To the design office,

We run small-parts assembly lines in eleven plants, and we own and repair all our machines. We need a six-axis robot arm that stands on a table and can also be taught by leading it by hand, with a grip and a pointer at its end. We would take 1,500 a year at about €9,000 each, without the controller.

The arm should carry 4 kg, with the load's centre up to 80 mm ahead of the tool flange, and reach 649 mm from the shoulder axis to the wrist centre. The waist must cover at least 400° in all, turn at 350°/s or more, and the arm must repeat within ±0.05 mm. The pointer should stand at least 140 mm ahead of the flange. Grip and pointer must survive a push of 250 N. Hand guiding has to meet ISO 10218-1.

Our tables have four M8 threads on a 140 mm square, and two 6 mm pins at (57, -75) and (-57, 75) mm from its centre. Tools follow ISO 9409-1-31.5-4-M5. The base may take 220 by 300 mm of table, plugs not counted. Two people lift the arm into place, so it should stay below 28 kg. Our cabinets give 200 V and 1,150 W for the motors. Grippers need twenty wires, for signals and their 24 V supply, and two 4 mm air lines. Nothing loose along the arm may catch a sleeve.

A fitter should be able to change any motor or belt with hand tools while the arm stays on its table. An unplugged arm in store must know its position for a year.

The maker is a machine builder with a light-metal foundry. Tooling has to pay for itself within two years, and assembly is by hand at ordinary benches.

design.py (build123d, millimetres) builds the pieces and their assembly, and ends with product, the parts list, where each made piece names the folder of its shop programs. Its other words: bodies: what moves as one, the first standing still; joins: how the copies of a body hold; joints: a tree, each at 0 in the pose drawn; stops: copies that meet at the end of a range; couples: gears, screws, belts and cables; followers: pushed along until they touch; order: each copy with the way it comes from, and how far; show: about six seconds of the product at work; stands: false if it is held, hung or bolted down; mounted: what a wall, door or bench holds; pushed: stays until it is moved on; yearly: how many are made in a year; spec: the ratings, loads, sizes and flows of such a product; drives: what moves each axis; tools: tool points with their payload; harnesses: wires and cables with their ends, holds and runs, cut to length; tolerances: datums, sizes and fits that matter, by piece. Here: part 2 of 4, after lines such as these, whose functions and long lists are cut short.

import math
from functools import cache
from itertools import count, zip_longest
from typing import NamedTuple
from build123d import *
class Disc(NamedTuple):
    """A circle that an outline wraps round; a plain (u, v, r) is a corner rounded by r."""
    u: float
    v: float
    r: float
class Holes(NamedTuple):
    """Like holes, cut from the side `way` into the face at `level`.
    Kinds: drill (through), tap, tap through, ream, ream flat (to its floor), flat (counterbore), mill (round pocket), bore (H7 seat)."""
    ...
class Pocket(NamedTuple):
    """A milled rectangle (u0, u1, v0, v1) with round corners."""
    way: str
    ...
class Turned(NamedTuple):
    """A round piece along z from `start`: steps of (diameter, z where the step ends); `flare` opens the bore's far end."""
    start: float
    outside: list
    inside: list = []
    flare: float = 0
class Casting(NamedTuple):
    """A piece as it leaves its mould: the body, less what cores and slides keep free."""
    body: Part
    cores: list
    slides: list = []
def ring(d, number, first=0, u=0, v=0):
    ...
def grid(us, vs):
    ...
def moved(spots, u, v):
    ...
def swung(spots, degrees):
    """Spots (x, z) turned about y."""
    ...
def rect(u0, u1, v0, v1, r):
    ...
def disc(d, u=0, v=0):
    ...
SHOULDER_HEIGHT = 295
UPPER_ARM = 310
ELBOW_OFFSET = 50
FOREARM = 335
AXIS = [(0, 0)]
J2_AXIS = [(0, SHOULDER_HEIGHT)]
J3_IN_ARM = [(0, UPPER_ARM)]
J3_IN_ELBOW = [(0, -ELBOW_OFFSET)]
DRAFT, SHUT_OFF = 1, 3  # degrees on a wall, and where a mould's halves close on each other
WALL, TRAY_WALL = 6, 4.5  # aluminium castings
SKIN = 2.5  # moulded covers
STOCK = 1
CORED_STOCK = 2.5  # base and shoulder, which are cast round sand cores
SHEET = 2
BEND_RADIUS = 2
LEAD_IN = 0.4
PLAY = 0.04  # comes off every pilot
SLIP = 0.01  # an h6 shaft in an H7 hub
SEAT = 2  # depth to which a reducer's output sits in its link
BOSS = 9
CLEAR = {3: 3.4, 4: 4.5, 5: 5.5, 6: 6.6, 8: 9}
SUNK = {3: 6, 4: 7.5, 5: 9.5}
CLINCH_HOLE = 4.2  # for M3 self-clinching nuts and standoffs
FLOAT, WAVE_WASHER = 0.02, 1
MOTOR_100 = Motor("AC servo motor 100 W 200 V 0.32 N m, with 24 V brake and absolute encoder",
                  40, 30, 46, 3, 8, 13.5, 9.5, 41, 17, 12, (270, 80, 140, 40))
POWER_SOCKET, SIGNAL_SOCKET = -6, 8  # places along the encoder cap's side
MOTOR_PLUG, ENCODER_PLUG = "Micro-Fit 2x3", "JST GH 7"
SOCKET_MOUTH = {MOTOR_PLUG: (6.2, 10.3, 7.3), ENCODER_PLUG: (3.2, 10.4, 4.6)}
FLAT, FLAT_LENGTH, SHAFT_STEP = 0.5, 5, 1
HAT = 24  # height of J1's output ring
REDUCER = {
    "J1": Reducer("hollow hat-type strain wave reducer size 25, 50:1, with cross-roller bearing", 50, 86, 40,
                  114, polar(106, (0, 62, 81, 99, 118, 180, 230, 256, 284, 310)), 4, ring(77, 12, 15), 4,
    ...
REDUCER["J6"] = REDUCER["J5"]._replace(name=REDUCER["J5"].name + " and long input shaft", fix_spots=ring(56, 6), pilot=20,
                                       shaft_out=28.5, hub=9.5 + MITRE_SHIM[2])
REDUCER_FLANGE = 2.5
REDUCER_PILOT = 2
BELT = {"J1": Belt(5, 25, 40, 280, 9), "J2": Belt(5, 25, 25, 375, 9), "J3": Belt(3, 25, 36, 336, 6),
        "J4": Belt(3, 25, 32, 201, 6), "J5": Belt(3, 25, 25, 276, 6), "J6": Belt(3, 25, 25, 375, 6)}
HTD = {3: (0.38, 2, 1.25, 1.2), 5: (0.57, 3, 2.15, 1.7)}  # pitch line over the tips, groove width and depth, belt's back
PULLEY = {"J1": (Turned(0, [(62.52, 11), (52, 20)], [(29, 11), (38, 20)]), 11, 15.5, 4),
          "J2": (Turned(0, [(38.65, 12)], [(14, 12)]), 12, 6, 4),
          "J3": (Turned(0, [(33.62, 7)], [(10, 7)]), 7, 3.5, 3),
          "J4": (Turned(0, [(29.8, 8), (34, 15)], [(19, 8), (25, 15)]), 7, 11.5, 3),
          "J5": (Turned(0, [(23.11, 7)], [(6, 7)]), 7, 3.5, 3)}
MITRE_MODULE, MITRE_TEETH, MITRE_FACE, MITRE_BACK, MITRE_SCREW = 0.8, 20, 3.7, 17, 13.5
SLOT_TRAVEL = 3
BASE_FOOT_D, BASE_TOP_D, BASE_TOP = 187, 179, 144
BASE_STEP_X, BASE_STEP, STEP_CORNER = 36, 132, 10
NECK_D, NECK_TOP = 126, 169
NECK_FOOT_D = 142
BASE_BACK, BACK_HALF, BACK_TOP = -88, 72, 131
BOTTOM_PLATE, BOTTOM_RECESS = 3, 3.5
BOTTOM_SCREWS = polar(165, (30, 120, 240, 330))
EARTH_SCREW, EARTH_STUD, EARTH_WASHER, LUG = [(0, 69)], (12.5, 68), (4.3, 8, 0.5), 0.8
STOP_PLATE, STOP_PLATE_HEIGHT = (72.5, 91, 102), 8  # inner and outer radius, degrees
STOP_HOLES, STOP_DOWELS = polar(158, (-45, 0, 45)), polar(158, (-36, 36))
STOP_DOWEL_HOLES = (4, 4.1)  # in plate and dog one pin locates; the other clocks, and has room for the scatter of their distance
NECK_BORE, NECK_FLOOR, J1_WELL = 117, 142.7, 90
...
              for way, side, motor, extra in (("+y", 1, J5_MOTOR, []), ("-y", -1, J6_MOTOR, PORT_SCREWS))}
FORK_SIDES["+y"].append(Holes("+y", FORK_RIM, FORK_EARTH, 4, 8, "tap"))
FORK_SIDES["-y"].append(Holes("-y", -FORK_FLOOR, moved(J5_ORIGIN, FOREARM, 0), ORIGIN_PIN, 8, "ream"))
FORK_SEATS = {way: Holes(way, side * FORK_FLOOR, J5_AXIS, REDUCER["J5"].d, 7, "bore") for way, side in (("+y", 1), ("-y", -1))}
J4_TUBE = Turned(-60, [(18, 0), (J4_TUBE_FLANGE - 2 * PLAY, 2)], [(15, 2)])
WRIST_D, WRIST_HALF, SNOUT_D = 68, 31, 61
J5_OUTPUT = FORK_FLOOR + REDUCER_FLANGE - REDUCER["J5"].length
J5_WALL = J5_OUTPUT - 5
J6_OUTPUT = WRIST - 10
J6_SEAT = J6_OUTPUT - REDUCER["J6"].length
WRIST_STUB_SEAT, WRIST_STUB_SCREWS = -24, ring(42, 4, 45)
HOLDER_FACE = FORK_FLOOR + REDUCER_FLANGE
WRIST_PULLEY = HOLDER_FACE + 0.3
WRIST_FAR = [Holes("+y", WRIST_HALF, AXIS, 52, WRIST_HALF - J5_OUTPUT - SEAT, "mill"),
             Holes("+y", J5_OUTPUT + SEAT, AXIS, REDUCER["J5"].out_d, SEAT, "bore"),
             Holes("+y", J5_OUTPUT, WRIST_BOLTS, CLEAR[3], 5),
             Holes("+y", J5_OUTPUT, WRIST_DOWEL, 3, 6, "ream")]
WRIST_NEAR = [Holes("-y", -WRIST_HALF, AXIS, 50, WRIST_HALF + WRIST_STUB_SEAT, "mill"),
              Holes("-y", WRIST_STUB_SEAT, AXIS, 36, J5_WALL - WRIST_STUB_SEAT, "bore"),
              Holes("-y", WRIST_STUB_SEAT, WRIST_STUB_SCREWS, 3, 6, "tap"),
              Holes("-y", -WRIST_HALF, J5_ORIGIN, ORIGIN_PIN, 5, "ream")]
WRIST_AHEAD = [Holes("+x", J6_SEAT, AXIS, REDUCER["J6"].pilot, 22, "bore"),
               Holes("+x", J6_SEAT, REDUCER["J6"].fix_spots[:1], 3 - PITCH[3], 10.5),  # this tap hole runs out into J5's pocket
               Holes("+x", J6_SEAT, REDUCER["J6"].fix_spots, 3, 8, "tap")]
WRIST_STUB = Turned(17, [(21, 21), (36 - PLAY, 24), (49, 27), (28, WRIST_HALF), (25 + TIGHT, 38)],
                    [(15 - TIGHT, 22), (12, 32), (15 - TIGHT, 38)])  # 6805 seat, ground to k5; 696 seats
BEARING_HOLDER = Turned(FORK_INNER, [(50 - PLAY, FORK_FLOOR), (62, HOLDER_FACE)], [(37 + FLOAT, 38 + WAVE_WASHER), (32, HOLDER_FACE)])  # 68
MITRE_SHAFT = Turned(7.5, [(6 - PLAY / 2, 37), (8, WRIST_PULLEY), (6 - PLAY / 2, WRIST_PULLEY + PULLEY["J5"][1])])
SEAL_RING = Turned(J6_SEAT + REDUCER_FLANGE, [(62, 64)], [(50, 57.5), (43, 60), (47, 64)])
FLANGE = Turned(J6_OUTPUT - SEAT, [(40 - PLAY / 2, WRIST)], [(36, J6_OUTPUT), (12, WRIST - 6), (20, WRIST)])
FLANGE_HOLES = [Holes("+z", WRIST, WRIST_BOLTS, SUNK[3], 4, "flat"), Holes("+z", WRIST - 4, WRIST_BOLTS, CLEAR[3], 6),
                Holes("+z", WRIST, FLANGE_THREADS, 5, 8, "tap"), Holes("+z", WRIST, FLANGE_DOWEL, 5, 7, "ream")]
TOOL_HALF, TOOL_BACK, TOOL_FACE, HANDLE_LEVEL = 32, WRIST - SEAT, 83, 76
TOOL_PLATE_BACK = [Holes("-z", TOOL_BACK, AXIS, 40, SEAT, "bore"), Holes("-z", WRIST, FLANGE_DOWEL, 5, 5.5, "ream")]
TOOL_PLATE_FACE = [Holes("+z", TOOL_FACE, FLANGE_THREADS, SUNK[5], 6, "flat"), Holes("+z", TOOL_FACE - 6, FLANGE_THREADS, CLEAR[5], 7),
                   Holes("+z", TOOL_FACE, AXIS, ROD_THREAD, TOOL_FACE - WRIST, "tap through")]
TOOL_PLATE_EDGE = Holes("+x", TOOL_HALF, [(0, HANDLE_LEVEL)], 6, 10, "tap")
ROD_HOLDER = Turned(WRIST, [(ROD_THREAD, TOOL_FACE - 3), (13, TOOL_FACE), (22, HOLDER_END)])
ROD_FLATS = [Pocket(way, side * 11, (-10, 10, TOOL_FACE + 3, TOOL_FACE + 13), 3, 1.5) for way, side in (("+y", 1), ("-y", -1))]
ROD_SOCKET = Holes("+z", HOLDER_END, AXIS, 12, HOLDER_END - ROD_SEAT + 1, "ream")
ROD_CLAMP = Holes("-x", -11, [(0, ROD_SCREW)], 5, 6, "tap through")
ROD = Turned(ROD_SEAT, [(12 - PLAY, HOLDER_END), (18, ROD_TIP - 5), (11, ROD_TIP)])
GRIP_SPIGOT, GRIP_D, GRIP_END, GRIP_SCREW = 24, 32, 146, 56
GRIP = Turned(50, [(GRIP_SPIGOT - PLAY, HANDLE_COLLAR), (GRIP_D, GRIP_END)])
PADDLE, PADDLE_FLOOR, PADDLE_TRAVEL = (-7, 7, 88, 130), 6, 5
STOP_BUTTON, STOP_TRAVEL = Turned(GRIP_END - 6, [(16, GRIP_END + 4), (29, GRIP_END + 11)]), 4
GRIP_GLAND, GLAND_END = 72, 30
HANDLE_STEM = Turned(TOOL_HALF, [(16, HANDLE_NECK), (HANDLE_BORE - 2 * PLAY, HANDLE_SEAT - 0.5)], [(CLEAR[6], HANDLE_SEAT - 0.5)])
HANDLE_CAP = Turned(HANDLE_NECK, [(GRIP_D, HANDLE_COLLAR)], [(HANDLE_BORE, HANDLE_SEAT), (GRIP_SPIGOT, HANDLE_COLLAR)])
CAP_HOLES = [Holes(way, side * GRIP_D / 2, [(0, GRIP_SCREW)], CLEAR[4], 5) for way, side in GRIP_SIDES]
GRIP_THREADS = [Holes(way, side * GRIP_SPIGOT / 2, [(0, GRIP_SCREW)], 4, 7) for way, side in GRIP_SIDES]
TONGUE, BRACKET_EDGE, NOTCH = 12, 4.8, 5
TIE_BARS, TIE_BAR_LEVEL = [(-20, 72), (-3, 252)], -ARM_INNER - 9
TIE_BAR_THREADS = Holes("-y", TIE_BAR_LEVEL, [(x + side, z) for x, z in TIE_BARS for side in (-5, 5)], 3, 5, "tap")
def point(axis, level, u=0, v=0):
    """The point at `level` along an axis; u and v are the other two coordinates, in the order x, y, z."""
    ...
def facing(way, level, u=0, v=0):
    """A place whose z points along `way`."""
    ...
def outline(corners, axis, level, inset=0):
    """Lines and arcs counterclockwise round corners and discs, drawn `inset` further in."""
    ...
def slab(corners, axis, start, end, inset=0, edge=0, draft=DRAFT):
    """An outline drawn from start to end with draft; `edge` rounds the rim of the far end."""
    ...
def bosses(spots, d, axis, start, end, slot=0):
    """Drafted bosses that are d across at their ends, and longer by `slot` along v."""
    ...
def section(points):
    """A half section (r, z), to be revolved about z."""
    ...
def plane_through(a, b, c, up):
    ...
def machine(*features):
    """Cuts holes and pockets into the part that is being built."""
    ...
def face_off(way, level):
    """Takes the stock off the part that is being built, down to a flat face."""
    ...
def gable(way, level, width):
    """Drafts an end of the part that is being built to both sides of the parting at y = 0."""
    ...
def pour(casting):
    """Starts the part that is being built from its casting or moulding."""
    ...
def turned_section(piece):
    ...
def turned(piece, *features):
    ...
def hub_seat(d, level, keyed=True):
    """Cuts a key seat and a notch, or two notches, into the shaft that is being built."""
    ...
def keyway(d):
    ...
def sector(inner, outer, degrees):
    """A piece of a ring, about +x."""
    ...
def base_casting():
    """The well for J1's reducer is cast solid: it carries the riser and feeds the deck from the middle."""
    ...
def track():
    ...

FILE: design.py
def make_base():
    with BuildPart() as part:
        pour(base_casting())
        face_off("-z", 0)
        face_off("+z", NECK_TOP)
        with BuildSketch(Plane.XY.offset(BASE_STEP)) as step:
            with Locations((BASE_STEP_X, 0)):
                Rectangle(BASE_FOOT_D, BASE_FOOT_D, align=(Align.MIN, Align.CENTER))
            Circle(NECK_FOOT_D / 2, mode=Mode.SUBTRACT)
            fillet(step.vertices().sort_by_distance((0, 0, 0))[:2], STEP_CORNER)
        extrude(amount=NECK_TOP - BASE_STEP, mode=Mode.SUBTRACT)
        machine(*BASE_BELOW, *BASE_INSIDE, *BASE_ABOVE, BASE_FEET, *BASE_REBATES, *BASE_SIDES, BASE_ORIGIN)
        extrude(Pos(0, 0, TRACK_FLOOR) * track(), NECK_FLOOR - TRACK_FLOOR, mode=Mode.SUBTRACT)
    return part.part


STOP_PLATE_HOLES = [Holes("+z", STOP_PLATE_HEIGHT, STOP_HOLES, SUNK[5], 4, "flat"),
                    Holes("+z", STOP_PLATE_HEIGHT - 4, STOP_HOLES, CLEAR[5], STOP_PLATE_HEIGHT - 4),
                    *[Holes("+z", STOP_PLATE_HEIGHT, [spot], d, STOP_PLATE_HEIGHT + 0.5, "ream") for spot, d in zip(STOP_DOWELS, STOP_DOWEL_HOLES)]]


def make_stop_plate():
    with BuildPart() as part:
        extrude(sector(*STOP_PLATE), STOP_PLATE_HEIGHT)
        machine(*STOP_PLATE_HOLES)
    return part.part


def make_stop_shoe():
    with BuildPart() as part:
        extrude(sector(*SHOE), SHOE_HEIGHT)
    return part.part


def make_waist_buffer():
    """It fills the track's end beyond x = 0; the other end takes it upside down."""
    with BuildPart() as part:
        with BuildSketch():
            add(track())
            Circle(SHOE[0], mode=Mode.SUBTRACT)
            Rectangle(NECK_BORE, NECK_BORE, align=(Align.MAX, Align.MIN), mode=Mode.INTERSECT)
        extrude(amount=WAIST_BUFFER_HEIGHT / 2, both=True)
    return part.part


def bottom_plate_flat():
    with BuildSketch() as flat:
        Circle(87.5)
        with Locations((BOX_BACK, 0)):
            Rectangle(100, 123, align=(Align.MIN, Align.CENTER))
            RectangleRounded(BASE_BACK - BOX_BACK - 0.5, 2 * BOX_HALF, 3, align=(Align.MIN, Align.CENTER))
    return flat.sketch


def make_bottom_plate():
    with BuildPart() as part:
        extrude(bottom_plate_flat(), BOTTOM_PLATE)
        with Locations(*[facing("-z", 0, *spot) for spot in BOTTOM_SCREWS]):
            CounterSinkHole(CLEAR[3] / 2, 3.4, counter_sink_angle=90)
    return part.part


BOX_NUT_HOLES = Holes("-x", BOX_BACK, PANEL_SCREWS + HATCH_SCREWS, CLINCH_HOLE, SHEET)


def make_connector_box():
    """A back with two sides and a lid folded forward."""
    bend, depth = BEND_RADIUS + SHEET, BASE_BACK - BOX_BACK
    with BuildPart() as part:
        with BuildSketch(Plane.XY.offset(BOTTOM_RECESS)):
            with Locations((BASE_BACK, 0)):
                RectangleRounded(2 * depth, 2 * BOX_HALF, bend)
                RectangleRounded(2 * (depth - SHEET), 2 * (BOX_HALF - SHEET), BEND_RADIUS, mode=Mode.SUBTRACT)
                Rectangle(100, 200, align=(Align.MIN, Align.CENTER), mode=Mode.SUBTRACT)
        extrude(amount=BOX_TOP - bend - 0.5 - BOTTOM_RECESS)
        with BuildSketch(Plane.XZ):
            with Locations((BASE_BACK, BOX_TOP - 8)):
                RectangleRounded(2 * depth, 16, bend)
                RectangleRounded(2 * (depth - SHEET), 16 - 2 * SHEET, BEND_RADIUS, mode=Mode.SUBTRACT)
                Rectangle(100, 20, align=(Align.MAX, Align.MIN), mode=Mode.INTERSECT)
        extrude(amount=BOX_HALF - bend - 0.5, both=True)
        with Locations((BASE_BACK, 0, BOX_TOP)):
            Box(depth - bend - 2, 2 * BOX_HALF, SHEET, align=(Align.MAX, Align.CENTER, Align.MAX))
        with Locations(*[(BASE_BACK, side * (BOX_HALF - SHEET / 2), BOX_TOP - SHEET - 0.5) for side in (1, -1)]):
            Box(depth - bend - 2, SHEET, bend, align=(Align.MAX, Align.CENTER, Align.MAX))
        machine(Pocket("-x", BOX_BACK, PANEL_WINDOW, 3, SHEET), Pocket("-x", BOX_BACK, HATCH_WINDOW, 1, SHEET),
                BOX_NUT_HOLES, Holes("-y", -BOX_HALF, BOX_SCREWS, CLEAR[4], 2 * BOX_HALF))
    return part.part


def plate_flat(bounds, *holes):
    """A rounded plate with groups of (spots, diameter)."""
    u0, u1, v0, v1 = bounds
    with BuildSketch() as flat:
        with Locations((u0, v0)):
            RectangleRounded(u1 - u0, v1 - v0, 3, align=Align.MIN)
        for spots, d in holes:
            with Locations(*spots):
                Circle(d / 2, mode=Mode.SUBTRACT)
    return flat.sketch


def make_connector_panel():
    with BuildPart() as part:
        extrude(plate_flat(PANEL, (PANEL_SCREWS, CLEAR[3]), (SOCKETS, SOCKET_D + 0.7), (SOCKET_SCREWS, CLINCH_HOLE),
                           (AIR_INLETS, AIR_INLET_D + 0.3), ([EARTH_STUD], 4)), SHEET)
    return part.part


def make_battery_cover():
    with BuildPart() as part:
        extrude(plate_flat(HATCH, (HATCH_SCREWS, CLEAR[3]), (moved(BOARD_SCREWS, *BOARD_AT), CLINCH_HOLE)), SHEET)
    return part.part


def make_battery_board():
    w, h, t = BOARD
    with BuildPart() as part:
        extrude(plate_flat((-w / 2, w / 2, -h / 2, h / 2), (BOARD_SCREWS, 3.2)), t)
    return part.part


# ================================================================ Shoulder
@cache
def shoulder_casting():
    bottom = TURRET_BOTTOM - CORED_STOCK
    with BuildPart() as body:
        add(slab(SHOULDER, "y", 0, LINK_HALF, edge=1.5))
        add(slab(SHOULDER, "y", 0, SHOULDER_NEAR, edge=2))
        add(slab(disc(92, *J2_AXIS[0]), "y", SHOULDER_NEAR + 1, SHOULDER_NEAR - CORED_STOCK, draft=5))
        with BuildPart():
            add(slab(disc(TURRET_D), "z", bottom - 2, TURRET_TOP + 2, draft=0))
            gable("-z", bottom, TURRET_D)
            gable("+z", TURRET_TOP, TURRET_D)
    with BuildPart() as room:
        inside = [Disc(0, SHOULDER_HEIGHT, 49), (-49, 235, 14), (-35, 177, 13), (35, 177, 13), (49, 235, 14)]
        for end in (SHOULDER_NEAR + WALL, LINK_HALF - WALL):
            add(slab(inside, "y", 0, end, inset=WALL, edge=3))
        add(bosses(moved(J2_ORIGIN, *J2_AXIS[0]), BOSS, "y", LINK_HALF, LINK_HALF - 10), mode=Mode.SUBTRACT)
        add(slab(disc(104, *J2_AXIS[0]), "y", LINK_HALF, J2_WALL - 2, edge=6), mode=Mode.SUBTRACT)
        add(slab(disc(26, *J2_AXIS[0]), "y", J2_WALL, SHOULDER_BOSS - 2, draft=3), mode=Mode.SUBTRACT)
        add(slab(disc(96, *J2_AXIS[0]), "y", SHOULDER_NEAR, SHOULDER_NEAR + J2_STUB_WALL), mode=Mode.SUBTRACT)
        add(slab(disc(66, *J2_AXIS[0]), "y", -20, SHOULDER_NEAR - 22))
        revolve(section([(0, bottom - 21), (26, bottom - 20), (26, 190), (0, 190)]), Axis.Z)
    recess = slab(disc(85, *J2_AXIS[0]), "y", LINK_HALF + 1, J2_OUTPUT + SEAT + 1.5, edge=2, draft=2)
    return Casting(body.part, [recess, room.part])


DOG_PLACE = Rot(0, 0, DOG_ANGLE) * Pos(0, 0, DOG_LEVEL)
DOG_SEAT = [Holes("+x", TURRET_D / 2, AXIS, 4, 7, "tap"), Holes("+x", TURRET_D / 2, DOG_DOWELS, 4, TURRET_D / 2 - DOG_DOWEL_END + 1, "ream flat")]
CROWN_PLACE = Pos(0, 0, SHOULDER_HEIGHT) * Rot(0, 45, 0)
CROWN_THREAD = Holes("+z", SHOULDER[0].r, [(0, 18)], 3, 5.5, "tap through")  # a plugged thread


def make_shoulder():
    with BuildPart() as part:
        pour(shoulder_casting())
        face_off("-z", TURRET_BOTTOM)
        machine(*SHOULDER_FAR, *SHOULDER_NEAR_CUTS, *SHOULDER_BELOW, *SHOULDER_SEATS.values())
        with Locations(DOG_PLACE):
            machine(*DOG_SEAT)
        with Locations(CROWN_PLACE):
            machine(CROWN_THREAD)
    return part.part


def stop_dog_flat():
    return sector(TURRET_D / 2, TURRET_D / 2 + DOG_DEPTH, DOG_SPAN)


DOG_HOLES = [Holes("+x", TURRET_D / 2 + DOG_DEPTH, AXIS, SUNK[4], 4, "flat"), Holes("+x", TURRET_D / 2 + DOG_DEPTH - 4, AXIS, CLEAR[4], 4.5)]
DOG_PINS = [Holes("-x", TURRET_D / 2 - 2, [spot], d, 5.5, "ream") for spot, d in zip(DOG_DOWELS, STOP_DOWEL_HOLES)]


def make_stop_dog():
    with BuildPart() as part:
        extrude(stop_dog_flat(), DOG_HEIGHT / 2, both=True)
        machine(*DOG_HOLES, *DOG_PINS)
    return part.part


J2_STUB_HOLES = [Holes("+z", 6, J2_STUB_SCREWS, SUNK[3], 3, "flat"), Holes("+z", 3, J2_STUB_SCREWS, CLEAR[3], 3)]
J3_STUB_HOLES = [Holes("+z", 5, J3_STUB_SCREWS, SUNK[3], 3, "flat"), Holes("+z", 2, J3_STUB_SCREWS, CLEAR[3], 2)]


def make_shoulder_stub():
    return turned(J2_STUB, *J2_STUB_HOLES)


def make_waist_tube():
    return turned(J1_TUBE)


# ================================================================ Upper arm
@cache
def upper_arm_casting():
    """The driven side: a tray that carries both reducers, both motors and their belts."""
    rim, back, floor = FAR_RIM + STOCK, ARM_INNER - STOCK, ARM_FLOOR + STOCK
    with BuildPart() as body:
        add(slab(FAR_SIDE, "y", rim, back, edge=2.5))
        add(slab(disc(85), "y", back - 1, J2_SEAT - STOCK, draft=3), mode=Mode.SUBTRACT)
        add(slab(disc(69, *J3_IN_ARM[0]), "y", back - 1, J3_SEAT - STOCK, draft=3), mode=Mode.SUBTRACT)
    with BuildPart() as room:
        add(slab(FAR_SIDE, "y", rim + 1, floor, inset=TRAY_WALL, edge=2))
        add(slab(disc(98), "y", back, J2_WEB + 0.5, edge=2), mode=Mode.SUBTRACT)
        add(slab(rect(-90, 90, UPPER_ARM - 41, UPPER_ARM + 60, 5), "y", back, J3_WEB + 0.5, edge=2), mode=Mode.SUBTRACT)
        for rib in (rect(-3, 3, 44, 90, 1.5), rect(-1, 5, 250, 274, 1.5)):
            add(slab(rib, "y", back, J2_WEB - 1), mode=Mode.SUBTRACT)
        add(bosses(J2_PLATE_SCREWS, 11, "y", back, J2_MOTOR[1] + STOCK), mode=Mode.SUBTRACT)
        add(bosses(J3_PLATE_SCREWS, 10, "y", back, J3_MOTOR[1] + STOCK), mode=Mode.SUBTRACT)
        add(bosses(WEB_DOWELS, 10, "y", back, J2_MOTOR[1]), mode=Mode.SUBTRACT)
        add(bosses(BUFFER_SCREWS, 14, "y", back, BUFFER_BOSS), mode=Mode.SUBTRACT)
        add(bosses(J2_ORIGIN, BOSS, "y", back, J2_WEB + 1), mode=Mode.SUBTRACT)
        add(bosses(BELT_COVER_SCREWS, BOSS, "y", back, rim + 2), mode=Mode.SUBTRACT)
        for window in (*MOTOR_WINDOWS, disc(REDUCER["J2"].pilot - 2), disc(REDUCER["J3"].pilot - 2, *J3_IN_ARM[0])):
            add(slab(window, "y", J3_WEB + 2, back - 1))
    return Casting(body.part, [room.part])


def make_upper_arm():
    with BuildPart() as part:
        pour(upper_arm_casting())
        face_off("-y", ARM_INNER)
        face_off("+y", FAR_RIM)
        machine(*ARM_INSIDE, *ARM_OUTSIDE)
    return part.part


def joint_gaps(wall):
    """What the shoulder and the elbow take out of the arm support, above and below its motor box."""
    (x0, z0), (x1, z1) = WEB_TOP
    below = [(-100, -90, 6), (100, -90, 6), (100, WEB_BOTTOM - 1.5, 6), *WEB_RELIEF]
    gaps = below, [(x0, z0, 6), (x1, z1, 6), (x1, 360, 6), (x0, 360, 6)]
    start = ARM_INNER + 6
    lean = (start + ARM_INNER) * math.tan(math.radians(DRAFT))
    return [slab(gap, "y", start, -ARM_INNER - wall, inset=-wall - lean, edge=2 + wall) for gap in gaps]


@cache
def arm_support_casting():
    """The cable side with the support bearings, and the box that closes round the motors."""
    rim, end = NEAR_RIM - STOCK, ARM_INNER + STOCK
    with BuildPart() as body:
        add(slab(NEAR_SIDE, "y", rim, end))
        add(joint_gaps(0), mode=Mode.SUBTRACT)
    with BuildPart() as room:
        add(slab(NEAR_SIDE, "y", rim - 1, ARM_INNER - WALL, inset=WALL))
        add(joint_gaps(WALL), mode=Mode.SUBTRACT)
        add(slab(disc(75), "y", -ARM_INNER, -ARM_INNER - 11, edge=2), mode=Mode.SUBTRACT)
        add(slab(disc(45, *J3_IN_ARM[0]), "y", -ARM_INNER, -ARM_INNER - 10.5, edge=2), mode=Mode.SUBTRACT)
        add([slab(disc(17, *spot), "y", end, ARM_INNER - 16, draft=10) for spot in WEB_BOLTS + WEB_DOWELS], mode=Mode.SUBTRACT)
        for x, z in CABLE_COVER_SCREWS:
            root = end if WEB_BOTTOM < z < WEB_TOP[0][1] else -ARM_INNER
            add(bosses([(x, z)], BOSS - 1, "y", root, rim - 2), mode=Mode.SUBTRACT)
        x, z = CABLE_COVER_SCREWS[1]
        add(slab(rect(x, 40, z - 3.5, z + 3.5, 3), "y", end, NEAR_RIM + 18), mode=Mode.SUBTRACT)
        x, z = CABLE_COVER_SCREWS[3]
        add(slab(rect(x - 2, 60, z - 3.8, z + 3.8, 2), "y", -ARM_INNER, rim - 2), mode=Mode.SUBTRACT)
        add(bosses(ARM_EARTH, BOSS + 1, "y", -ARM_INNER, ARM_EARTH_LEVEL), mode=Mode.SUBTRACT)
        add([slab(rect(x - 9, x + 9, z - 4, z + 4, 3.5), "y", -ARM_INNER, TIE_BAR_LEVEL) for x, z in TIE_BARS], mode=Mode.SUBTRACT)
        add([slab(window, "y", ARM_INNER - WALL - 1, end + 1) for window in MOTOR_WINDOWS])
        add([slab(hole, "y", -ARM_INNER - 12, 1 - ARM_INNER) for hole in (disc(59), disc(32, *J3_IN_ARM[0]))])
    return Casting(body.part, [room.part])


def make_arm_support():
    with BuildPart() as part:
        pour(arm_support_casting())
        face_off("-y", NEAR_RIM)
        face_off("+y", ARM_INNER)
        machine(*SUPPORT_INSIDE, *SUPPORT_OUTSIDE, TIE_BAR_THREADS)
    return part.part


BOX_LEAN = 2 * ARM_INNER * math.tan(math.radians(DRAFT))  # the motor box's draft, up to the driven side


def buffer_moulding(corners, screw):
    body = slab([(x, z, 1.5) for x, z in corners], "y", ARM_INNER, ARM_INNER - BUFFER_WIDTH)
    return Casting(body, [slab(disc(SHOULDER_SCREW[0] - 0.2, *screw), "y", ARM_INNER + 1, ARM_INNER - BUFFER_WIDTH, draft=0)])


def shoulder_buffer_moulding():
    """A vee under the motor box; the shoulder's knee meets one flank at each end of J2."""
    front = swung(BUFFER_FLANK, -BUFFER_MEETS["J2"][1])
    front.append((front[-1][0], WEB_BOTTOM - 1.5 + BOX_LEAN))
    return buffer_moulding(front + [(-x, z) for x, z in front[::-1]], BUFFER_SCREWS[0])


def elbow_buffer_moulding():
    """A wedge on the motor box; the elbow's underside meets its front, and the elbow's back its slope."""
    (x0, z0), (x1, z1) = WEB_TOP
    slope = (z1 - z0) / (x1 - x0)
    stretched, folded = BUFFER_MEETS["J3"]
    faces = moved(swung(BUFFER_FRONT, folded - 90) + swung(BUFFER_REAR, stretched - 90), *J3_IN_ARM[0])
    foot = [(x, z0 + slope * (x - x0) - BOX_LEAN * math.hypot(1, slope)) for x in (-28, 17)]
    return buffer_moulding(foot + faces, BUFFER_SCREWS[1])


def make_shoulder_buffer():
    with BuildPart() as part:
        pour(shoulder_buffer_moulding())
    return part.part


def make_elbow_buffer():
    with BuildPart() as part:
        pour(elbow_buffer_moulding())
    return part.part


def cover(outside, inside, way, rest, seats, slots=()):
    """A moulded shell with a boss for each screw: the boss stands on `rest`, and the head sinks to its seat (spot, level)."""
    out = -1 if way[0] == "-" else 1
    screws = list(zip_longest(seats, slots, fillvalue=0))
    with BuildPart() as body:
        add(outside)
        for (spot, level), slot in screws:
            add(bosses([spot], SUNK[3] + 0.2, way[1], level + 12 * out, level, slot), mode=Mode.SUBTRACT)
            add(bosses([spot], CLEAR[3], way[1], level + out, rest, slot), mode=Mode.SUBTRACT)
    with BuildPart() as room:
        add(inside)
        for (spot, _), slot in screws:
            add(bosses([spot], BOSS + 0.5, way[1], rest + 20 * out, rest, slot), mode=Mode.SUBTRACT)
    return Casting(body.part, [room.part])


@cache
def belt_cover_moulding():
    return cover(slab(FAR_SIDE, "y", FAR_RIM, FAR_FACE, edge=4), slab(FAR_SIDE, "y", FAR_RIM - 1, FAR_FACE - SKIN, inset=SKIN, edge=1.5),
                 "+y", FAR_RIM, [(spot, BELT_COVER_SEAT) for spot in BELT_COVER_SCREWS], BELT_COVER_SLOTS)


def make_belt_cover():
    with BuildPart() as part:
        pour(belt_cover_moulding())
    return part.part


def cable_cover_form(wall):
    """A flat face over the cable bulge, and a facet that falls from its ridge to the arm's front edge."""
    top, knee, foot = (point("y", NEAR_FACE, *spot) for spot in (*RIDGE, RIDGE_END))
    back, front = (point("y", NEAR_TIP_FACE, *spot) for spot in CREASE)
    facet = plane_through(top, knee, FACET_LOW, "-y")
    run_out = plane_through(knee, foot, knee + (10, 4, 10), "-y")
    ramp = plane_through(back, front, front + (-4, 7, -4), "-y")
    blank = slab(NEAR_SIDE, "y", NEAR_RIM + 40, NEAR_RIM - 70, inset=wall - 40 * math.tan(math.radians(DRAFT)))

    def under(plane, edge):
        solid = blank.split(plane.offset(-wall), Keep.BOTTOM)
        return solid.fillet(max(edge - wall, 0.6), max(solid.faces(), key=lambda face: face.normal_at().dot(plane.z_dir)).edges())

    with BuildPart() as form:
        add(under(facet, 2))
        add(under(run_out, 2))
        add(under(Plane(facing("-y", NEAR_TIP_FACE)), 3).split(ramp.offset(-wall), Keep.BOTTOM))
        add(under(Plane(facing("-y", NEAR_FACE)), 3.5), mode=Mode.INTERSECT)
        split(bisect_by=Plane(facing("-y", NEAR_RIM + bool(wall))))
    return form.part


@cache
def cable_cover_moulding():
    return cover(cable_cover_form(0), cable_cover_form(SKIN), "-y", NEAR_RIM, list(zip(CABLE_COVER_SCREWS, CABLE_COVER_SEATS)))


def make_cable_cover():
    with BuildPart() as part:
        pour(cable_cover_moulding())
    return part.part

# ================================================================ Elbow
BARREL = [(-38.7, ELBOW_RIM - 3, 1), (38.7, ELBOW_RIM - 3, 1), Disc(0, 0, 38.4)]


@cache
def elbow_casting():
    tub = rect(ELBOW_BACK, ELBOW_FRONT, -LINK_HALF, LINK_HALF, 3.5)
    with BuildPart() as body:
        add(slab(ELBOW_PLAN, "z", ELBOW_RIM, -95))
        add(slab(rect(-100, 100, -120, -LINK_HALF + 0.2, 5), "z", BULGE_BOTTOM, -100, draft=-DRAFT), mode=Mode.SUBTRACT)
        add(slab(ELBOW_SIDE, "y", -100, 100, draft=0), mode=Mode.INTERSECT)
        with BuildPart():
            add(slab(BARREL, "x", J4_WEB - 5, ELBOW_FRONT + 5, draft=0))
            add(slab(rect(J4_WEB - 1.2, ELBOW_FRONT - 0.1, -50, 50, 3), "z", ELBOW_RIM - 3, 50), mode=Mode.INTERSECT)
        add(bosses(HOOD_SCREWS[:2], BOSS, "z", 10, HOOD_POST))
        add(slab(rect(8, 49, -74, -41, 3), "z", ELBOW_RIM - 1, ELBOW_PAD))
        pads = [slab(rect(-67, -55, -24, -2, 3), "z", -34, ELBOW_PAD), slab(rect(-52, -40, -40, -23, 4), "z", -60, ELBOW_PAD),
                slab(rect(-52, -26, 22, 40, 4), "z", -60, ELBOW_PAD)]
        add([pad.split(Plane.XY.offset(ELBOW_RIM - 1), Keep.TOP) for pad in pads])
    with BuildPart() as room:
        add(slab(tub, "z", ELBOW_RIM + 0.5, -95, inset=WALL))
        add(slab(ELBOW_SIDE, "y", -100, 100, inset=WALL, draft=0), mode=Mode.INTERSECT)
        add(slab(rect(J4_WEB - 2.8, 90, -60, 60, 3), "z", -100, 0), mode=Mode.SUBTRACT)
        for y0, y1, r in ((J3_WALL - 2, 60, 39), (-60, -29.5, 33)):
            with BuildPart(mode=Mode.SUBTRACT):
                add(slab([(-r - 4, -99, 1), (r + 4, -99, 1), Disc(0, -ELBOW_OFFSET - 0.2, r)], "y", -70, 70, draft=0))
                add(slab(rect(-60, 60, y0, y1, 3), "z", -100, 0), mode=Mode.INTERSECT)
        add(pads, mode=Mode.SUBTRACT)
        add(slab(rect(-66, -48, -9, 9, 3), "z", -60, -22), mode=Mode.SUBTRACT)
    slides = [slab(disc(71, *J3_IN_ELBOW[0]), "y", 100, J3_OUTPUT + SEAT + STOCK), slab(disc(70), "x", 130, J4_SEAT + STOCK)]
    return Casting(body.part, [room.part], slides)


def make_elbow():
    with BuildPart() as part:
        pour(elbow_casting())
        machine(*ELBOW_FAR, *ELBOW_NEAR, *ELBOW_AHEAD, *ELBOW_BEHIND, *ELBOW_ABOVE)
    return part.part


def hood_form(wall):
    """The hood over J4: chamfered behind, with a roof that falls a little over the motor's bulge."""
    (x0, z0), (x1, z1) = ELBOW_CHAMFER
    chamfer_plane = plane_through((x0, 0, z0), (x1, 0, z1), (x1, 1, z1), "+z")
    roof = plane_through((0, BULGE_CREASE, LINK_TOP), (1, BULGE_CREASE, LINK_TOP), (0, BULGE_SIDE, BULGE_TOP), "+z")
    with BuildPart() as form:
        add(slab(HOOD_INSIDE if wall else ELBOW_PLAN, "z", ELBOW_RIM - bool(wall), LINK_TOP - wall, inset=wall))
        split(bisect_by=chamfer_plane.offset(-wall), keep=Keep.BOTTOM)
        split(bisect_by=roof.offset(-wall), keep=Keep.BOTTOM)
        tops = [face for face in form.faces() if face.normal_at().Z > 0.3]
        eaves = [e for e in form.edges() if sum(e in face.edges() for face in tops) == 1]
        if wall:
            slope = min(tops, key=lambda face: face.normal_at().Z)
            fillet(eaves + [e for e in slope.edges() if e not in eaves], wall / 2)
        else:
            fillet(eaves, 2.2)
    return form.part


@cache
def elbow_cover_moulding():
    """A saddle on the core forms the arch; its flanks and its front lean, where the cavity closes on them."""
    sole, lean = ELBOW_RIM - 2, math.radians(SHUT_OFF)
    foot = HOOD_ARCH / math.cos(lean) - sole * math.tan(lean)
    arch = slab([(-foot, sole, 1), (foot, sole, 1), Disc(0, 0, HOOD_ARCH)], "x", ELBOW_FRONT - 7, ELBOW_FRONT + 5, draft=0)
    arch &= slab(rect(0, ELBOW_FRONT + 4, -60, 60, 6), "z", sole - 1, 50, draft=SHUT_OFF)
    return cover(hood_form(0), hood_form(SKIN) + arch, "+z", HOOD_POST, [(spot, HOOD_SEAT) for spot in HOOD_SCREWS])


def make_elbow_cover():
    with BuildPart() as part:
        pour(elbow_cover_moulding())
    return part.part


def make_elbow_stub():
    return turned(J3_STUB, *J3_STUB_HOLES)


def make_elbow_liner():
    return turned(J3_LINER)


def angle_section(foot, height):
    """Sheet bent square: the heel at the origin, the foot along +x and the upright along +z."""
    with BuildSketch() as angle:
        RectangleRounded(3 * foot, 3 * height, BEND_RADIUS + SHEET, align=Align.MIN)
        with Locations((SHEET, SHEET)):
            RectangleRounded(3 * foot, 3 * height, BEND_RADIUS, align=Align.MIN, mode=Mode.SUBTRACT)
        Rectangle(foot, height, align=Align.MIN, mode=Mode.INTERSECT)
    return Plane.XZ * angle.sketch


# The J4 motor's bracket, from its heel under the motor's axis
ROLL_FOOT, ROLL_HALF, ROLL_NOTCH = 38, 20, (16, 12)
ROLL_AXIS = J4_MOTOR[2] - ELBOW_PAD
ROLL_SLOTS = moved(J4_BRACKET_SCREWS, -J4_MOTOR[0], -J4_MOTOR[1])


def make_roll_motor_bracket():
    with BuildPart() as part:
        extrude(angle_section(ROLL_FOOT, ROLL_AXIS + ROLL_HALF), ROLL_HALF, both=True)
        with BuildSketch():
            with Locations(*ROLL_SLOTS):
                SlotCenterToCenter(SLOT_TRAVEL, CLEAR[4], rotation=90)
            with Locations(ROLL_NOTCH):
                Rectangle(30, 30, align=Align.MIN)
        extrude(amount=SHEET, mode=Mode.SUBTRACT)
        machine(Holes("-x", 0, [(0, ROLL_AXIS)], MOTOR_100.pilot + 0.2, SHEET),
                Holes("-x", 0, ring(MOTOR_100.circle, 4, 45, 0, ROLL_AXIS), CLEAR[3], SHEET))
    return part.part


def make_cable_bracket(size):
    """The screws stand at the origin, and the tongue runs to -x; two notches near its tip keep the cable tie."""
    half, edges = size.pitch / 2 + 5, (-TONGUE / 2, TONGUE / 2)
    notches = Holes("+z", SHEET, grid((NOTCH - size.reach,), edges), 4, SHEET)
    with BuildPart() as part:
        extrude(plate_flat((-BRACKET_EDGE, BRACKET_EDGE, -half, half)), SHEET)
        if size.height:
            extrude(Pos(-size.reach, 0, 0) * angle_section(size.reach, size.height - 6 * bool(size.lip)), TONGUE / 2, both=True)
            notches = Holes("-x", -size.reach, grid(edges, (size.height - NOTCH,)), 4, SHEET)
        else:
            extrude(plate_flat((-size.reach, 0, *edges)), SHEET)
        if size.lip:
            extrude(Pos(-size.reach, 0, size.height) * Rot(180, 0, 0) * angle_section(size.lip, 6), TONGUE / 2, both=True)
            notches = Holes("+z", size.height, grid((size.lip - size.reach - NOTCH,), edges), 4, SHEET)
        machine(notches, Holes("+z", SHEET, grid((0,), (-size.pitch / 2, size.pitch / 2)), size.hole, SHEET))
    return part.part


def make_motor_plate(motor, plate):
    length, width, thickness, slots = plate
    with BuildPart() as part:
        with BuildSketch():
            RectangleRounded(length, width, 8)
            Circle(motor.pilot / 2 + 0.1, mode=Mode.SUBTRACT)
            with PolarLocations(motor.circle / 2, 4, 45):
                Circle(CLEAR[motor.screw] / 2, mode=Mode.SUBTRACT)
            with Locations(*slots):
                SlotCenterToCenter(SLOT_TRAVEL, CLEAR[4], mode=Mode.SUBTRACT)
        extrude(amount=thickness)
    return part.part


# ================================================================ Forearm
@cache
def spacer_casting():
    rim, top = SPACER_RIM - STOCK, LINK_TOP + 0.5
    with BuildPart() as body:
        add(slab(rect(SPACER_BACK - 2.5, SPACER_FRONT + 2.5, -top, top, 3.5), "y", rim, LINK_HALF, edge=1.5))
    with BuildPart() as room:
        roof = SPACER_ROOF + (1 - rim) * math.tan(math.radians(DRAFT))
        mouth = rect(SPACER_WALLS[0] + 0.5, SPACER_WALLS[1] - 0.5, WALL + 1 - top, roof, 6)
        add(slab(mouth, "y", rim - 1, LINK_HALF - WALL - 1, edge=3))
        for spot in SPACER_COVER_SCREWS:
            add(bosses([spot], BOSS - 1, "y", LINK_HALF, rim - 2), mode=Mode.SUBTRACT)
    return Casting(body.part, [room.part])


def make_spacer():
    with BuildPart() as part:
        pour(spacer_casting())
        face_off("-x", SPACER_BACK)
        face_off("+x", SPACER_FRONT)
        face_off("-y", SPACER_RIM)
        machine(*SPACER_BEHIND, *SPACER_AHEAD, *SPACER_SIDE, *SPACER_ABOVE)
    return part.part


def make_spacer_cover():
    with BuildPart() as part:
        extrude(plate_flat((SPACER_BACK, SPACER_FRONT - 0.5, -LINK_TOP, LINK_TOP), (SPACER_COVER_SCREWS, CLEAR[3])), SHEET)
    return part.part


def make_roll_tube():
    return turned(J4_TUBE)


def fork_side(back, corner):
    return [Disc(FOREARM, 0, FORK_TIP), (FORK_TAPER, LINK_TOP, 200), (back, LINK_TOP, corner),
            (back, -LINK_TOP, corner), (FORK_TAPER, -LINK_TOP, 200)]


@cache
def forearm_casting():
    rim, back = FORK_RIM + STOCK, SPACER_FRONT - 3
    with BuildPart() as body:
        for side in (1, -1):
            add(slab(fork_side(back, 2), "y", 0, side * rim, inset=-0.7))
    rooms = []
    for side, motor in ((1, J5_MOTOR), (-1, J6_MOTOR)):
        with BuildPart() as room:
            add(slab(fork_side(SPACER_FRONT + 2, 8), "y", side * (rim + 1), 0, inset=WALL - 0.5))
            add(slab(rect(FORK_ROOT - WALL - 1, 400, -60, 60, 5), "y", -side, side * (FORK_FLOOR + STOCK), edge=3), mode=Mode.SUBTRACT)
            for v0, v1 in ((31, 60), (-60, -31)):
                add(slab(rect(120, 163, v0, v1, 4), "y", -side, side * (rim + 2)), mode=Mode.SUBTRACT)
            add(bosses(FORK_COVER_SCREWS[2:], BOSS + 1, "y", side * FORK_INNER, side * (rim + 2)), mode=Mode.SUBTRACT)
            for v0, v1 in ((23, 60), (-60, -23)):
                add(slab(rect(motor[0] - 5, motor[0] + 5, v0, v1, 4), "y", -side, motor[1] + side * STOCK), mode=Mode.SUBTRACT)
            add(slab(disc(REDUCER["J5"].d - 2, FOREARM), "y", side * rim, side * (FORK_INNER - 3)))
            if side < 0:
                add(slab(FORK_RELIEF, "y", -rim, -FORK_THROAT - WALL, edge=3))
        rooms.append(room.part)
    throat, inner = FORK_THROAT, FORK_INNER - STOCK
    gap = [(430, inner + 1, 1), (FORK_NOTCH + 8, inner - 1, 6), (FORK_NOTCH, throat + 0.5, 2), (FORK_ROOT, throat, 3),
           (FORK_ROOT, -throat, 3), (FORK_NOTCH, -throat - 0.5, 2), (FORK_NOTCH + 8, 1 - inner, 6), (430, -inner - 1, 1)]
    slide = slab(gap, "z", -60, 60, draft=0)
    return Casting(body.part, [room - slide for room in rooms], [slide])


def make_forearm():
    with BuildPart() as part:
        pour(forearm_casting())
        face_off("-x", SPACER_FRONT)
        face_off("+y", FORK_RIM)
        face_off("-y", -FORK_RIM)
        machine(*FORK_BEHIND, *FORK_ABOVE, *FORK_SIDES["+y"], *FORK_SIDES["-y"], *FORK_SEATS.values())
    return part.part


@cache
def fork_cover_moulding(window):
    side = fork_side(SPACER_FRONT + 1, 6)
    outside = slab(side, "y", -FORK_RIM, -FORK_FACE, edge=3, draft=18)
    inside = slab(side, "y", 1 - FORK_RIM, FORK_SKIN - FORK_FACE, inset=FORK_SKIN - 0.2, edge=1, draft=18)
    if window:
        inside += slab(rect(*PORT, 4), "y", -FORK_RIM - 2, -FORK_FACE - 1, inset=-0.5)
    return cover(outside, inside, "-y", -FORK_RIM, [(spot, -FORK_COVER_SEAT) for spot in FORK_COVER_SCREWS])


def make_fork_cover():
    with BuildPart() as part:
        pour(fork_cover_moulding(False))
    return part.part


def make_port_cover():
    with BuildPart() as part:
        pour(fork_cover_moulding(True))
    return part.part


# ================================================================ Wrist and tool
@cache
def wrist_casting():
    half = WRIST_HALF + STOCK
    with BuildPart() as body:
        for side in (1, -1):
            add(slab(disc(WRIST_D), "y", 0, side * half))
        add(slab(disc(SNOUT_D), "x", 0, J6_SEAT + 4, draft=0))
        gable("+x", J6_SEAT + STOCK, SNOUT_D)
    far = slab(disc(50), "y", half + 1, J5_OUTPUT + SEAT + STOCK, edge=2, draft=2)
    near = slab(disc(48), "y", -half - 1, WRIST_STUB_SEAT - STOCK, draft=2) + slab(disc(34), "y", -half, J5_WALL - STOCK, edge=2, draft=2)
    return Casting(body.part, [far, near], [slab(disc(18.5), "x", 70, 21)])


def make_wrist_housing():
    with BuildPart() as part:
        pour(wrist_casting())
        face_off("+x", J6_SEAT)
        face_off("+y", WRIST_HALF)
        face_off("-y", -WRIST_HALF)
        machine(*WRIST_NEAR, *WRIST_FAR, *WRIST_AHEAD)
    return part.part


WRIST_STUB_HOLES = [Holes("+z", 27, WRIST_STUB_SCREWS, CLEAR[3], 3)]
HOLDER_HOLES = [Holes("+z", HOLDER_FACE, REDUCER["J5"].fix_spots + J5_ORIGIN, CLEAR[3], REDUCER_FLANGE)]
SEAL_RING_HOLES = [Holes("+z", 64, REDUCER["J6"].fix_spots, CLEAR[3], 64 - SEAL_RING.start)]
MITRE_KEY = WRIST_PULLEY + PULLEY["J5"][2]


def make_wrist_stub():
    return turned(WRIST_STUB, *WRIST_STUB_HOLES)


def make_bearing_holder():
    return turned(BEARING_HOLDER, *HOLDER_HOLES)


def make_mitre_shaft():
    with BuildPart() as part:
        revolve(turned_section(MITRE_SHAFT), Axis.Z)
        hub_seat(6, MITRE_SCREW, keyed=False)
        hub_seat(6, MITRE_KEY)
    return part.part


def make_seal_ring():
    return turned(SEAL_RING, *SEAL_RING_HOLES)


def make_tool_flange():
    return turned(FLANGE, *FLANGE_HOLES)


def make_tool_plate():
    with BuildPart() as part:
        with BuildSketch(Plane.XY.offset(TOOL_BACK)):
            Rectangle(2 * TOOL_HALF, 2 * TOOL_HALF)
        extrude(amount=TOOL_FACE - TOOL_BACK)
        machine(*TOOL_PLATE_BACK, *TOOL_PLATE_FACE, TOOL_PLATE_EDGE)
    return part.part


def make_rod_holder():
    return turned(ROD_HOLDER, ROD_SOCKET, ROD_CLAMP, *ROD_FLATS)


def make_rod():
    return turned(ROD)


def make_handle_stem():
    return turned(HANDLE_STEM)


def make_handle_cap():
    return turned(HANDLE_CAP, *CAP_HOLES)


def make_grip_switch():
    with BuildPart() as part:
        revolve(turned_section(GRIP), Axis.Z)
        add(slab(disc(13, 0, GRIP_GLAND), "y", GRIP_D / 2 - 3, GLAND_END, draft=7))
        machine(Holes("-z", GRIP.start, AXIS, 11, 10), *GRIP_THREADS, Pocket("-x", -GRIP_D / 2, PADDLE, 5, GRIP_D / 2 - PADDLE_FLOOR),
                Holes("+z", GRIP_END, AXIS, STOP_BUTTON.outside[0][0] + 2 * RUN, GRIP_END - STOP_BUTTON.start + STOP_TRAVEL))
    return part.part


def make_enabling_paddle():
    with BuildPart() as part:
        add(slab(rect(*PADDLE, 5), "x", -PADDLE_FLOOR - PADDLE_TRAVEL, -GRIP_D / 2 - PADDLE_TRAVEL, inset=RUN, edge=2, draft=0))
    return part.part


def make_stop_button():
    return turned(STOP_BUTTON)


# ================================================================ Belt drives
def tip_radius(pitch, teeth):
    return pitch * teeth / math.tau - HTD[pitch][0]


def grooves(pitch, teeth):
    """The HTD grooves of a pulley; the first lies on +y, where the set screw goes in."""
    _, width, depth, _ = HTD[pitch]
    with BuildSketch() as gaps:
        with PolarLocations(tip_radius(pitch, teeth) - depth + width / 2 + 1, teeth, 90):
            SlotCenterToCenter(2, width)
    return gaps.sketch


def set_screw_ways(joint):
    return ("+x", "+y") if REDUCER[joint].bore else ("+y",)


def pulley_threads(joint):
    blank, _, level, screw = PULLEY[joint]
    hub, bore = blank.outside[-1][0] / 2, blank.inside[-1][0] / 2
    return [Holes(way, hub, [(0, level)], screw, hub - bore + 1, "tap through") for way in set_screw_ways(joint)]


def make_pulley(joint):
    blank, width = PULLEY[joint][:2]
    with BuildPart() as part:
        revolve(turned_section(blank), Axis.Z)
        extrude(grooves(BELT[joint].pitch, BELT[joint].large), width, mode=Mode.SUBTRACT)
        machine(*pulley_threads(joint))
        if not REDUCER[joint].bore:
            add(keyway(REDUCER[joint].shaft), mode=Mode.SUBTRACT)
    return part.part


def make_flanged_pulley(belt, motor):
    """A hubless pulley, bored, keyed and tapped to order, about the middle of its belt."""
    r, half, rim = tip_radius(belt.pitch, belt.small), motor.shaft_out - motor.belt_at, belt.pitch / 5
    with BuildPart() as part:
        Cylinder(r, 2 * half)
        extrude(grooves(belt.pitch, belt.small), half, both=True, mode=Mode.SUBTRACT)
        with Locations((0, 0, half - rim / 2), (0, 0, rim / 2 - half)):
            Cylinder(r + 2, rim)
        Hole(motor.shaft / 2)
        add(keyway(motor.shaft), mode=Mode.SUBTRACT)
        machine(Holes("+y", r, AXIS, SET_SCREW[belt.pitch], r))
    return part.part


SET_SCREW = {3: 3, 5: 4}


def make_belt(belt):
    """The belt's back, from the driven pulley at the origin to the motor on +x; its teeth are left off"""
    wheels = [Disc(0, 0, tip_radius(belt.pitch, belt.large)), Disc(belt.centres, 0, tip_radius(belt.pitch, belt.small))]
    with BuildPart() as part:
        extrude(Face(outline(wheels, "z", 0, -HTD[belt.pitch][3])), belt.width / 2, both=True)
        extrude(Face(outline(wheels, "z", 0)), belt.width, both=True, mode=Mode.SUBTRACT)
    return part.part


def make_mitre_gear():
    """Straight bevel teeth that run toward the origin; the hub lies on +z. The pair runs in grease in the closed wrist."""
    m, r = MITRE_MODULE, MITRE_MODULE * MITRE_TEETH / 2
    lean, toe = math.sqrt(0.5), 1 - MITRE_FACE / math.hypot(r, r)
    tip, root = (r + m * lean, r - m * lean), (r - 2 * m * lean, r + 2 * m * lean)
    flank = [(-1.25, 0.46), (-0.5, 0.66), (0, 0.83), (0.5, 1.07), (1.2, 1.5)]  # height and half the gap, in modules
    gap = [Vector(r + h * m * lean, side * w * m, r - h * m * lean) for side in (1, -1) for h, w in flank[::side]]
    with BuildPart() as part:
        revolve(section([(3, root[1] * toe), (root[0] * toe, root[1] * toe), (tip[0] * toe, tip[1] * toe), tip, root,
                         (root[0], MITRE_BACK - 0.5), (4.2, MITRE_BACK - 0.5), (4.2, MITRE_BACK), (3, MITRE_BACK)]), Axis.Z)
        cutter = Solid.make_loft([Wire.make_polygon([p * size for p in gap]) for size in (toe - 0.05, 1.05)], ruled=True)
        with PolarLocations(0, MITRE_TEETH):
            add(cutter, mode=Mode.SUBTRACT)
        machine(*[Holes(way, 7, [(0, MITRE_SCREW)], 3, 5) for way in ("+x", "+y")])
    return part.part


# ================================================================ Bought units
RUN = 0.05  # running gap inside a bought unit


def make_stator(m):
    """Case, winding and end shields; z = 0 is the mounting face."""
    with BuildPart() as part:
        with BuildSketch() as frame:
            Rectangle(m.frame, m.frame)
            chamfer(frame.vertices(), m.frame / 16)
        extrude(amount=-m.case)
        Cylinder(m.pilot / 2, SHEET, align=(Align.CENTER, Align.CENTER, Align.MIN))
        Hole(m.shaft / 2 + SHAFT_STEP + RUN)
        with Locations((0, 0, -m.case / 2)):
            Cylinder(m.frame / 4 + 0.5, m.case - 14, mode=Mode.SUBTRACT)
        machine(Holes("+z", 0, ring(m.circle, 4, 45), m.screw, 8))
    return part.part


def make_rotor(m):
    """Shaft with its magnets, brake disc and encoder disc."""
    tail = -m.case - m.brake - 4
    with BuildPart() as part:
        revolve(turned_section(Turned(tail, [(m.shaft + 2 * SHAFT_STEP, 2 * m.belt_at - m.shaft_out), (m.shaft - SLIP, m.shaft_out)])), Axis.Z)
        for z, r, length in ((-m.case / 2, m.frame / 4, m.case - 14 - 2 * RUN), (-m.case - 3, m.frame / 3, 2), (tail + 1, m.frame / 4, 1)):
            with Locations((0, 0, z)):
                Cylinder(r, length)
        hub_seat(m.shaft, m.belt_at)
    return part.part


def make_brake(m):
    with BuildPart() as part:
        with BuildSketch(Plane.XY.offset(-m.case)):
            RectangleRounded(m.frame, m.frame, m.frame / 4)
        extrude(amount=-m.brake)
        machine(Holes("+z", -m.case, AXIS, m.shaft + 4, m.brake), Holes("+z", -m.case - 1.8, AXIS, m.frame * 0.7, 2.4))
    return part.part


def cap_half(m):
    return min(m.frame / 2, 24)


def make_encoder(m):
    """The encoder's cap, with the power and signal sockets in its +x side."""
    top = -m.case - m.brake
    with BuildPart() as part:
        with BuildSketch(Plane.XY.offset(top)):
            RectangleRounded(2 * cap_half(m), 2 * cap_half(m), 6)
        extrude(amount=-m.encoder)
        chamfer(part.edges().group_by(Axis.Z)[0], 2)
        machine(Holes("+z", top, AXIS, m.frame / 2 + 2, 6))
        for across, plug in ((POWER_SOCKET, MOTOR_PLUG), (SIGNAL_SOCKET, ENCODER_PLUG)):
            with Locations((cap_half(m), across, top - m.encoder / 2)):
                Box(*SOCKET_MOUTH[plug], align=(Align.MAX, Align.CENTER, Align.CENTER), mode=Mode.SUBTRACT)
    return part.part


def flipped(spots):
    """A link's hole pattern as a reducer has it, whose own y runs the other way."""
    return [(u, -v) for u, v in spots]


def reducer_sections(r):
    """Half sections of circular spline, flexspline with output ring, wave generator and oil seal."""
    body, out, end = (r.d - PLAY) / 2, (r.out_d - PLAY) / 2, r.length
    seat, bore, tip = (r.shaft - SLIP) / 2, r.bore / 2, end + r.shaft_out
    shaft = r.shaft / 2 + SHAFT_STEP
    hub = shaft + RUN if r.bore else 0
    hat = r.out_d > r.d
    cup, plate = round(0.36 * r.d), 4 if hat else round(0.38 * end)
    teeth, lid = round(0.66 * end), end - 3
    back = [(r.flange / 2, end - REDUCER_FLANGE), (r.flange / 2, end)] if r.flange else [(body, end)]
    pilot = [((r.pilot - PLAY) / 2, end), ((r.pilot - PLAY) / 2, end + REDUCER_PILOT)] if r.pilot else []
    rear = [(body, end - REDUCER_FLANGE), *back, *pilot, (shaft + RUN, (pilot or back)[-1][1]), (shaft + RUN, lid), (cup + RUN, lid),
            (cup + RUN, teeth), (cup + 1, teeth), (cup + 1, plate + RUN)]
    flex = [(cup, plate), (cup, lid - 0.5), (cup - 0.8, lid - 0.5), (cup - 0.8, plate), (hub, plate), (hub, 0), (out - LEAD_IN, 0), (out, LEAD_IN)]
    if hat:
        spline = [(body, plate + RUN), (body, 9), (body + 3, 12), (body, 15), *rear]
        output = [*flex, (out, HAT), (body + 4, HAT), (body + 4, 20), (body + RUN, 20), (body + RUN, 15),
                  (body + 3 + RUN, 12), (body + RUN, 9), (body + RUN, plate)]
        seal = [(body, 22), (body + 2, 20), (body + 4, 20), (body + 4, HAT), (body + 2, HAT)]
    else:
        race = (plate + 5) / 2
        spline = [(out + RUN, plate + RUN), (out + RUN, race + 1.5), (out - 1.5 + RUN, race), (out + RUN, race - 1.5), (out + RUN, 5),
                  (out + 3, 5), (out + 3, SEAT + 1), (body - LEAD_IN, SEAT + 1), (body, SEAT + 1 + LEAD_IN), *rear]
        output = [*flex, (out, race - 1.5), (out - 1.5, race), (out, race + 1.5), (out, plate)]
        seal = [(out, 4), (out + 1, SEAT + 1), (out + 3, SEAT + 1), (out + 3, 5), (out + 1, 5)]
    nose = 0.5 if r.bore else teeth - 2
    wave = [(bore, nose), (shaft, nose), (shaft, teeth), (cup - 0.8 - RUN, teeth), (cup - 0.8 - RUN, lid - 1), (shaft + 2, lid - 1),
            (shaft + 2, lid - RUN), (shaft, lid - RUN), (shaft, tip - r.hub), (seat, tip - r.hub), (seat, tip - LEAD_IN),
            (seat - LEAD_IN, tip), (bore, tip)]
    return [section(points) for points in (spline, output, wave, seal)]


def spline_holes(r):
    size, depth = (CLEAR[r.fix_screw], REDUCER_FLANGE) if r.flange else (r.fix_screw, 10)
    return Holes("+z", r.length, flipped(r.fix_spots), size, depth)


def output_holes(r):
    return Holes("-z", 0, flipped(r.out_spots), r.out_screw, r.out_screw + (5 if r.out_screw > 5 else 4))


def make_circular_spline(r):
    with BuildPart() as part:
        revolve(reducer_sections(r)[0], Axis.Z)
        machine(spline_holes(r))
    return part.part


def make_flexspline(r):
    with BuildPart() as part:
        revolve(reducer_sections(r)[1], Axis.Z)
        machine(output_holes(r), *r.pins)
    return part.part


def make_wave_generator(r):
    geared = r is REDUCER["J6"]
    with BuildPart() as part:
        revolve(reducer_sections(r)[2], Axis.Z)
        hub_seat(r.shaft, J6_OUTPUT - MITRE_SCREW if geared else r.length + r.shaft_out - r.hub / 2, keyed=not (r.bore or geared))
    return part.part


def make_reducer_seal(r):
    with BuildPart() as part:
        revolve(reducer_sections(r)[3], Axis.Z)
    return part.part


def make_ring(bore, outside, width):
    with BuildPart() as part:
        with BuildSketch():
            Circle(outside / 2)
            Circle(bore / 2, mode=Mode.SUBTRACT)
        extrude(amount=width)
    return part.part

def make_bearing_ring(bore, outside, width, inner):
    pitch, ball, gap = (bore + outside) / 2, (outside - bore) / 4, 4 * RUN
    with BuildPart() as part:
        add(make_ring(bore, pitch, width) if inner else make_ring(pitch + gap, outside, width))
        with Locations((0, 0, width / 2)):
            Torus(pitch / 2, (ball if inner else ball + gap) / 2, mode=Mode.ADD if inner else Mode.SUBTRACT)
    return part.part


def make_wave_washer(bore, outside):
    """Three waves of 0.4 strip, drawn 0.2 into the floor of their seat."""
    strip, rise = 0.4, (WAVE_WASHER + 0.2 - 0.4) / 2
    rims = [Edge.make_spline([Vector(x, y, rise * (1 - math.cos(k * math.pi / 4))) for k, (x, y) in enumerate(ring(d, 24))], periodic=True)
            for d in (bore, outside)]
    with BuildPart() as part:
        add(Solid.extrude(Face.make_surface_from_curves(*rims), (0, 0, strip)))
    return part.part


def make_flange_seal():
    """As it is before fitting: its lip is 0.4 inside the flange's face, and its rim 0.1 outside its seat."""
    with BuildPart() as part:
        revolve(section([(19.6, 2), (21, 0), (23.6, 0), (23.6, 4), (20.4, 4)]), Axis.Z)
    return part.part


def make_socket(key):
    """A square-flange bayonet socket with its key at an angle; z = 0 is the panel's outer face."""
    half, mouth = SOCKET_SQUARE / 2, SOCKET_NOSE - 3
    with BuildPart() as part:
        extrude(plate_flat((-half, half, -half, half), (SOCKET_HOLES, 3.2)), SOCKET_FLANGE)
        revolve(turned_section(Turned(-SOCKET_BOOT, [(30, -5), (SOCKET_D, 1), (SOCKET_NOSE, 16.5)])), Axis.Z)
        machine(Holes("+z", 16.5, AXIS, mouth, 10.5), Holes("+z", 6, CONTACTS, 1.4, 4))
        with Locations(Rot(0, 0, key) * Pos(mouth / 2, 0, 10)):
            Box(2, 3, 10)
        with Locations(*[Rot(0, 0, angle) * facing("+x", SOCKET_NOSE / 2, 0, 13.5) for angle in (90, 210, 330)]):
            Cylinder(1, 2.4)
    return part.part


def make_clinch_nut():
    with BuildPart() as part:
        revolve(section([(1.5, -0.9), (CLINCH_HOLE / 2, -0.9), (CLINCH_HOLE / 2, 0), (3.15, 0), (3.15, 1.5), (1.5, 1.5)]), Axis.Z)
    return part.part


def make_lock_nut():
    with BuildPart() as part:
        with BuildSketch():
            RegularPolygon(3.5, 6, major_radius=False)
        extrude(amount=5)
        revolve(section([(2, 0), (3.5, 0), (4.1, 0.45), (4.1, 2.75), (3.3, 3.35), (2.8, 5), (2, 5)]), Axis.Z, mode=Mode.INTERSECT)
    return part.part


def make_earth_stud():
    return turned(Turned(0, [(4, 10)]))


def make_air_union():
    with BuildPart() as part:
        with BuildSketch():
            RegularPolygon(6, 6, major_radius=False, rotation=30)
        extrude(amount=4)
        with Locations((0, 0, 1)):
            Cylinder(AIR_INLET_D / 2, 22)
        Hole(2)
    return part.part


def make_union_nut():
    with BuildPart() as part:
        with BuildSketch():
            RegularPolygon(6, 6, major_radius=False, rotation=30)
            Circle(AIR_INLET_D / 2, mode=Mode.SUBTRACT)
        extrude(amount=3)
    return part.part


PORT_X, PORT_BACK = (PORT[0] + PORT[1]) / 2, -37


def make_hand_port():
    """The socket for the hand's signals and two air lines, behind the cover's window."""
    with BuildPart() as part:
        add(slab(rect(*PORT, 4), "y", PORT_BACK, 0.5 - FORK_FACE, draft=0))
        add(slab(rect(153, 160, -41, 41, 2), "y", -FORK_RIM, -FORK_RIM - 2, draft=0))
        mouth = (PORT_X - 2.8, PORT_X + 2.8, PORT_SOCKET - 11.5, PORT_SOCKET + 11.5)
        machine(Holes("-y", -FORK_RIM - 2, PORT_SCREWS, CLEAR[3], 2), Holes("+y", PORT_BACK, grid((PORT_X,), PORT_AIR), 4, 14),
                Pocket("+y", PORT_BACK, mouth, 1, 5.5), Pocket("-y", -FORK_FACE, mouth, 1, 4))
    return part.part


def make_pillar():
    with BuildPart() as part:
        with BuildSketch():
            RegularPolygon(2.75, 6, major_radius=False)
        extrude(amount=HOOD_POST - ELBOW_PAD)
        Cylinder(1.5, 6, align=(Align.CENTER, Align.CENTER, Align.MAX))
        machine(Holes("+z", HOOD_POST - ELBOW_PAD, AXIS, 3, 8))
    return part.part


def make_shoulder_screw():
    """z = 0 is the underside of its head."""
    d, length, thread, thread_length = SHOULDER_SCREW
    with BuildPart() as part:
        revolve(turned_section(Turned(-length - thread_length, [(thread, -length), (d - PLAY / 2, 0), (13, 5.5)])), Axis.Z)
        with BuildSketch(Plane.XY.offset(5.5)):
            RegularPolygon(2, 6, major_radius=False)
        extrude(amount=-3.3, mode=Mode.SUBTRACT)
    return part.part


STANDARD = {"Screw": "ISO4762", "Button screw": "ISO7380", "Flat screw": "ISO10642", "Set screw": "ISO4026", "Dowel": "ISO2338"}
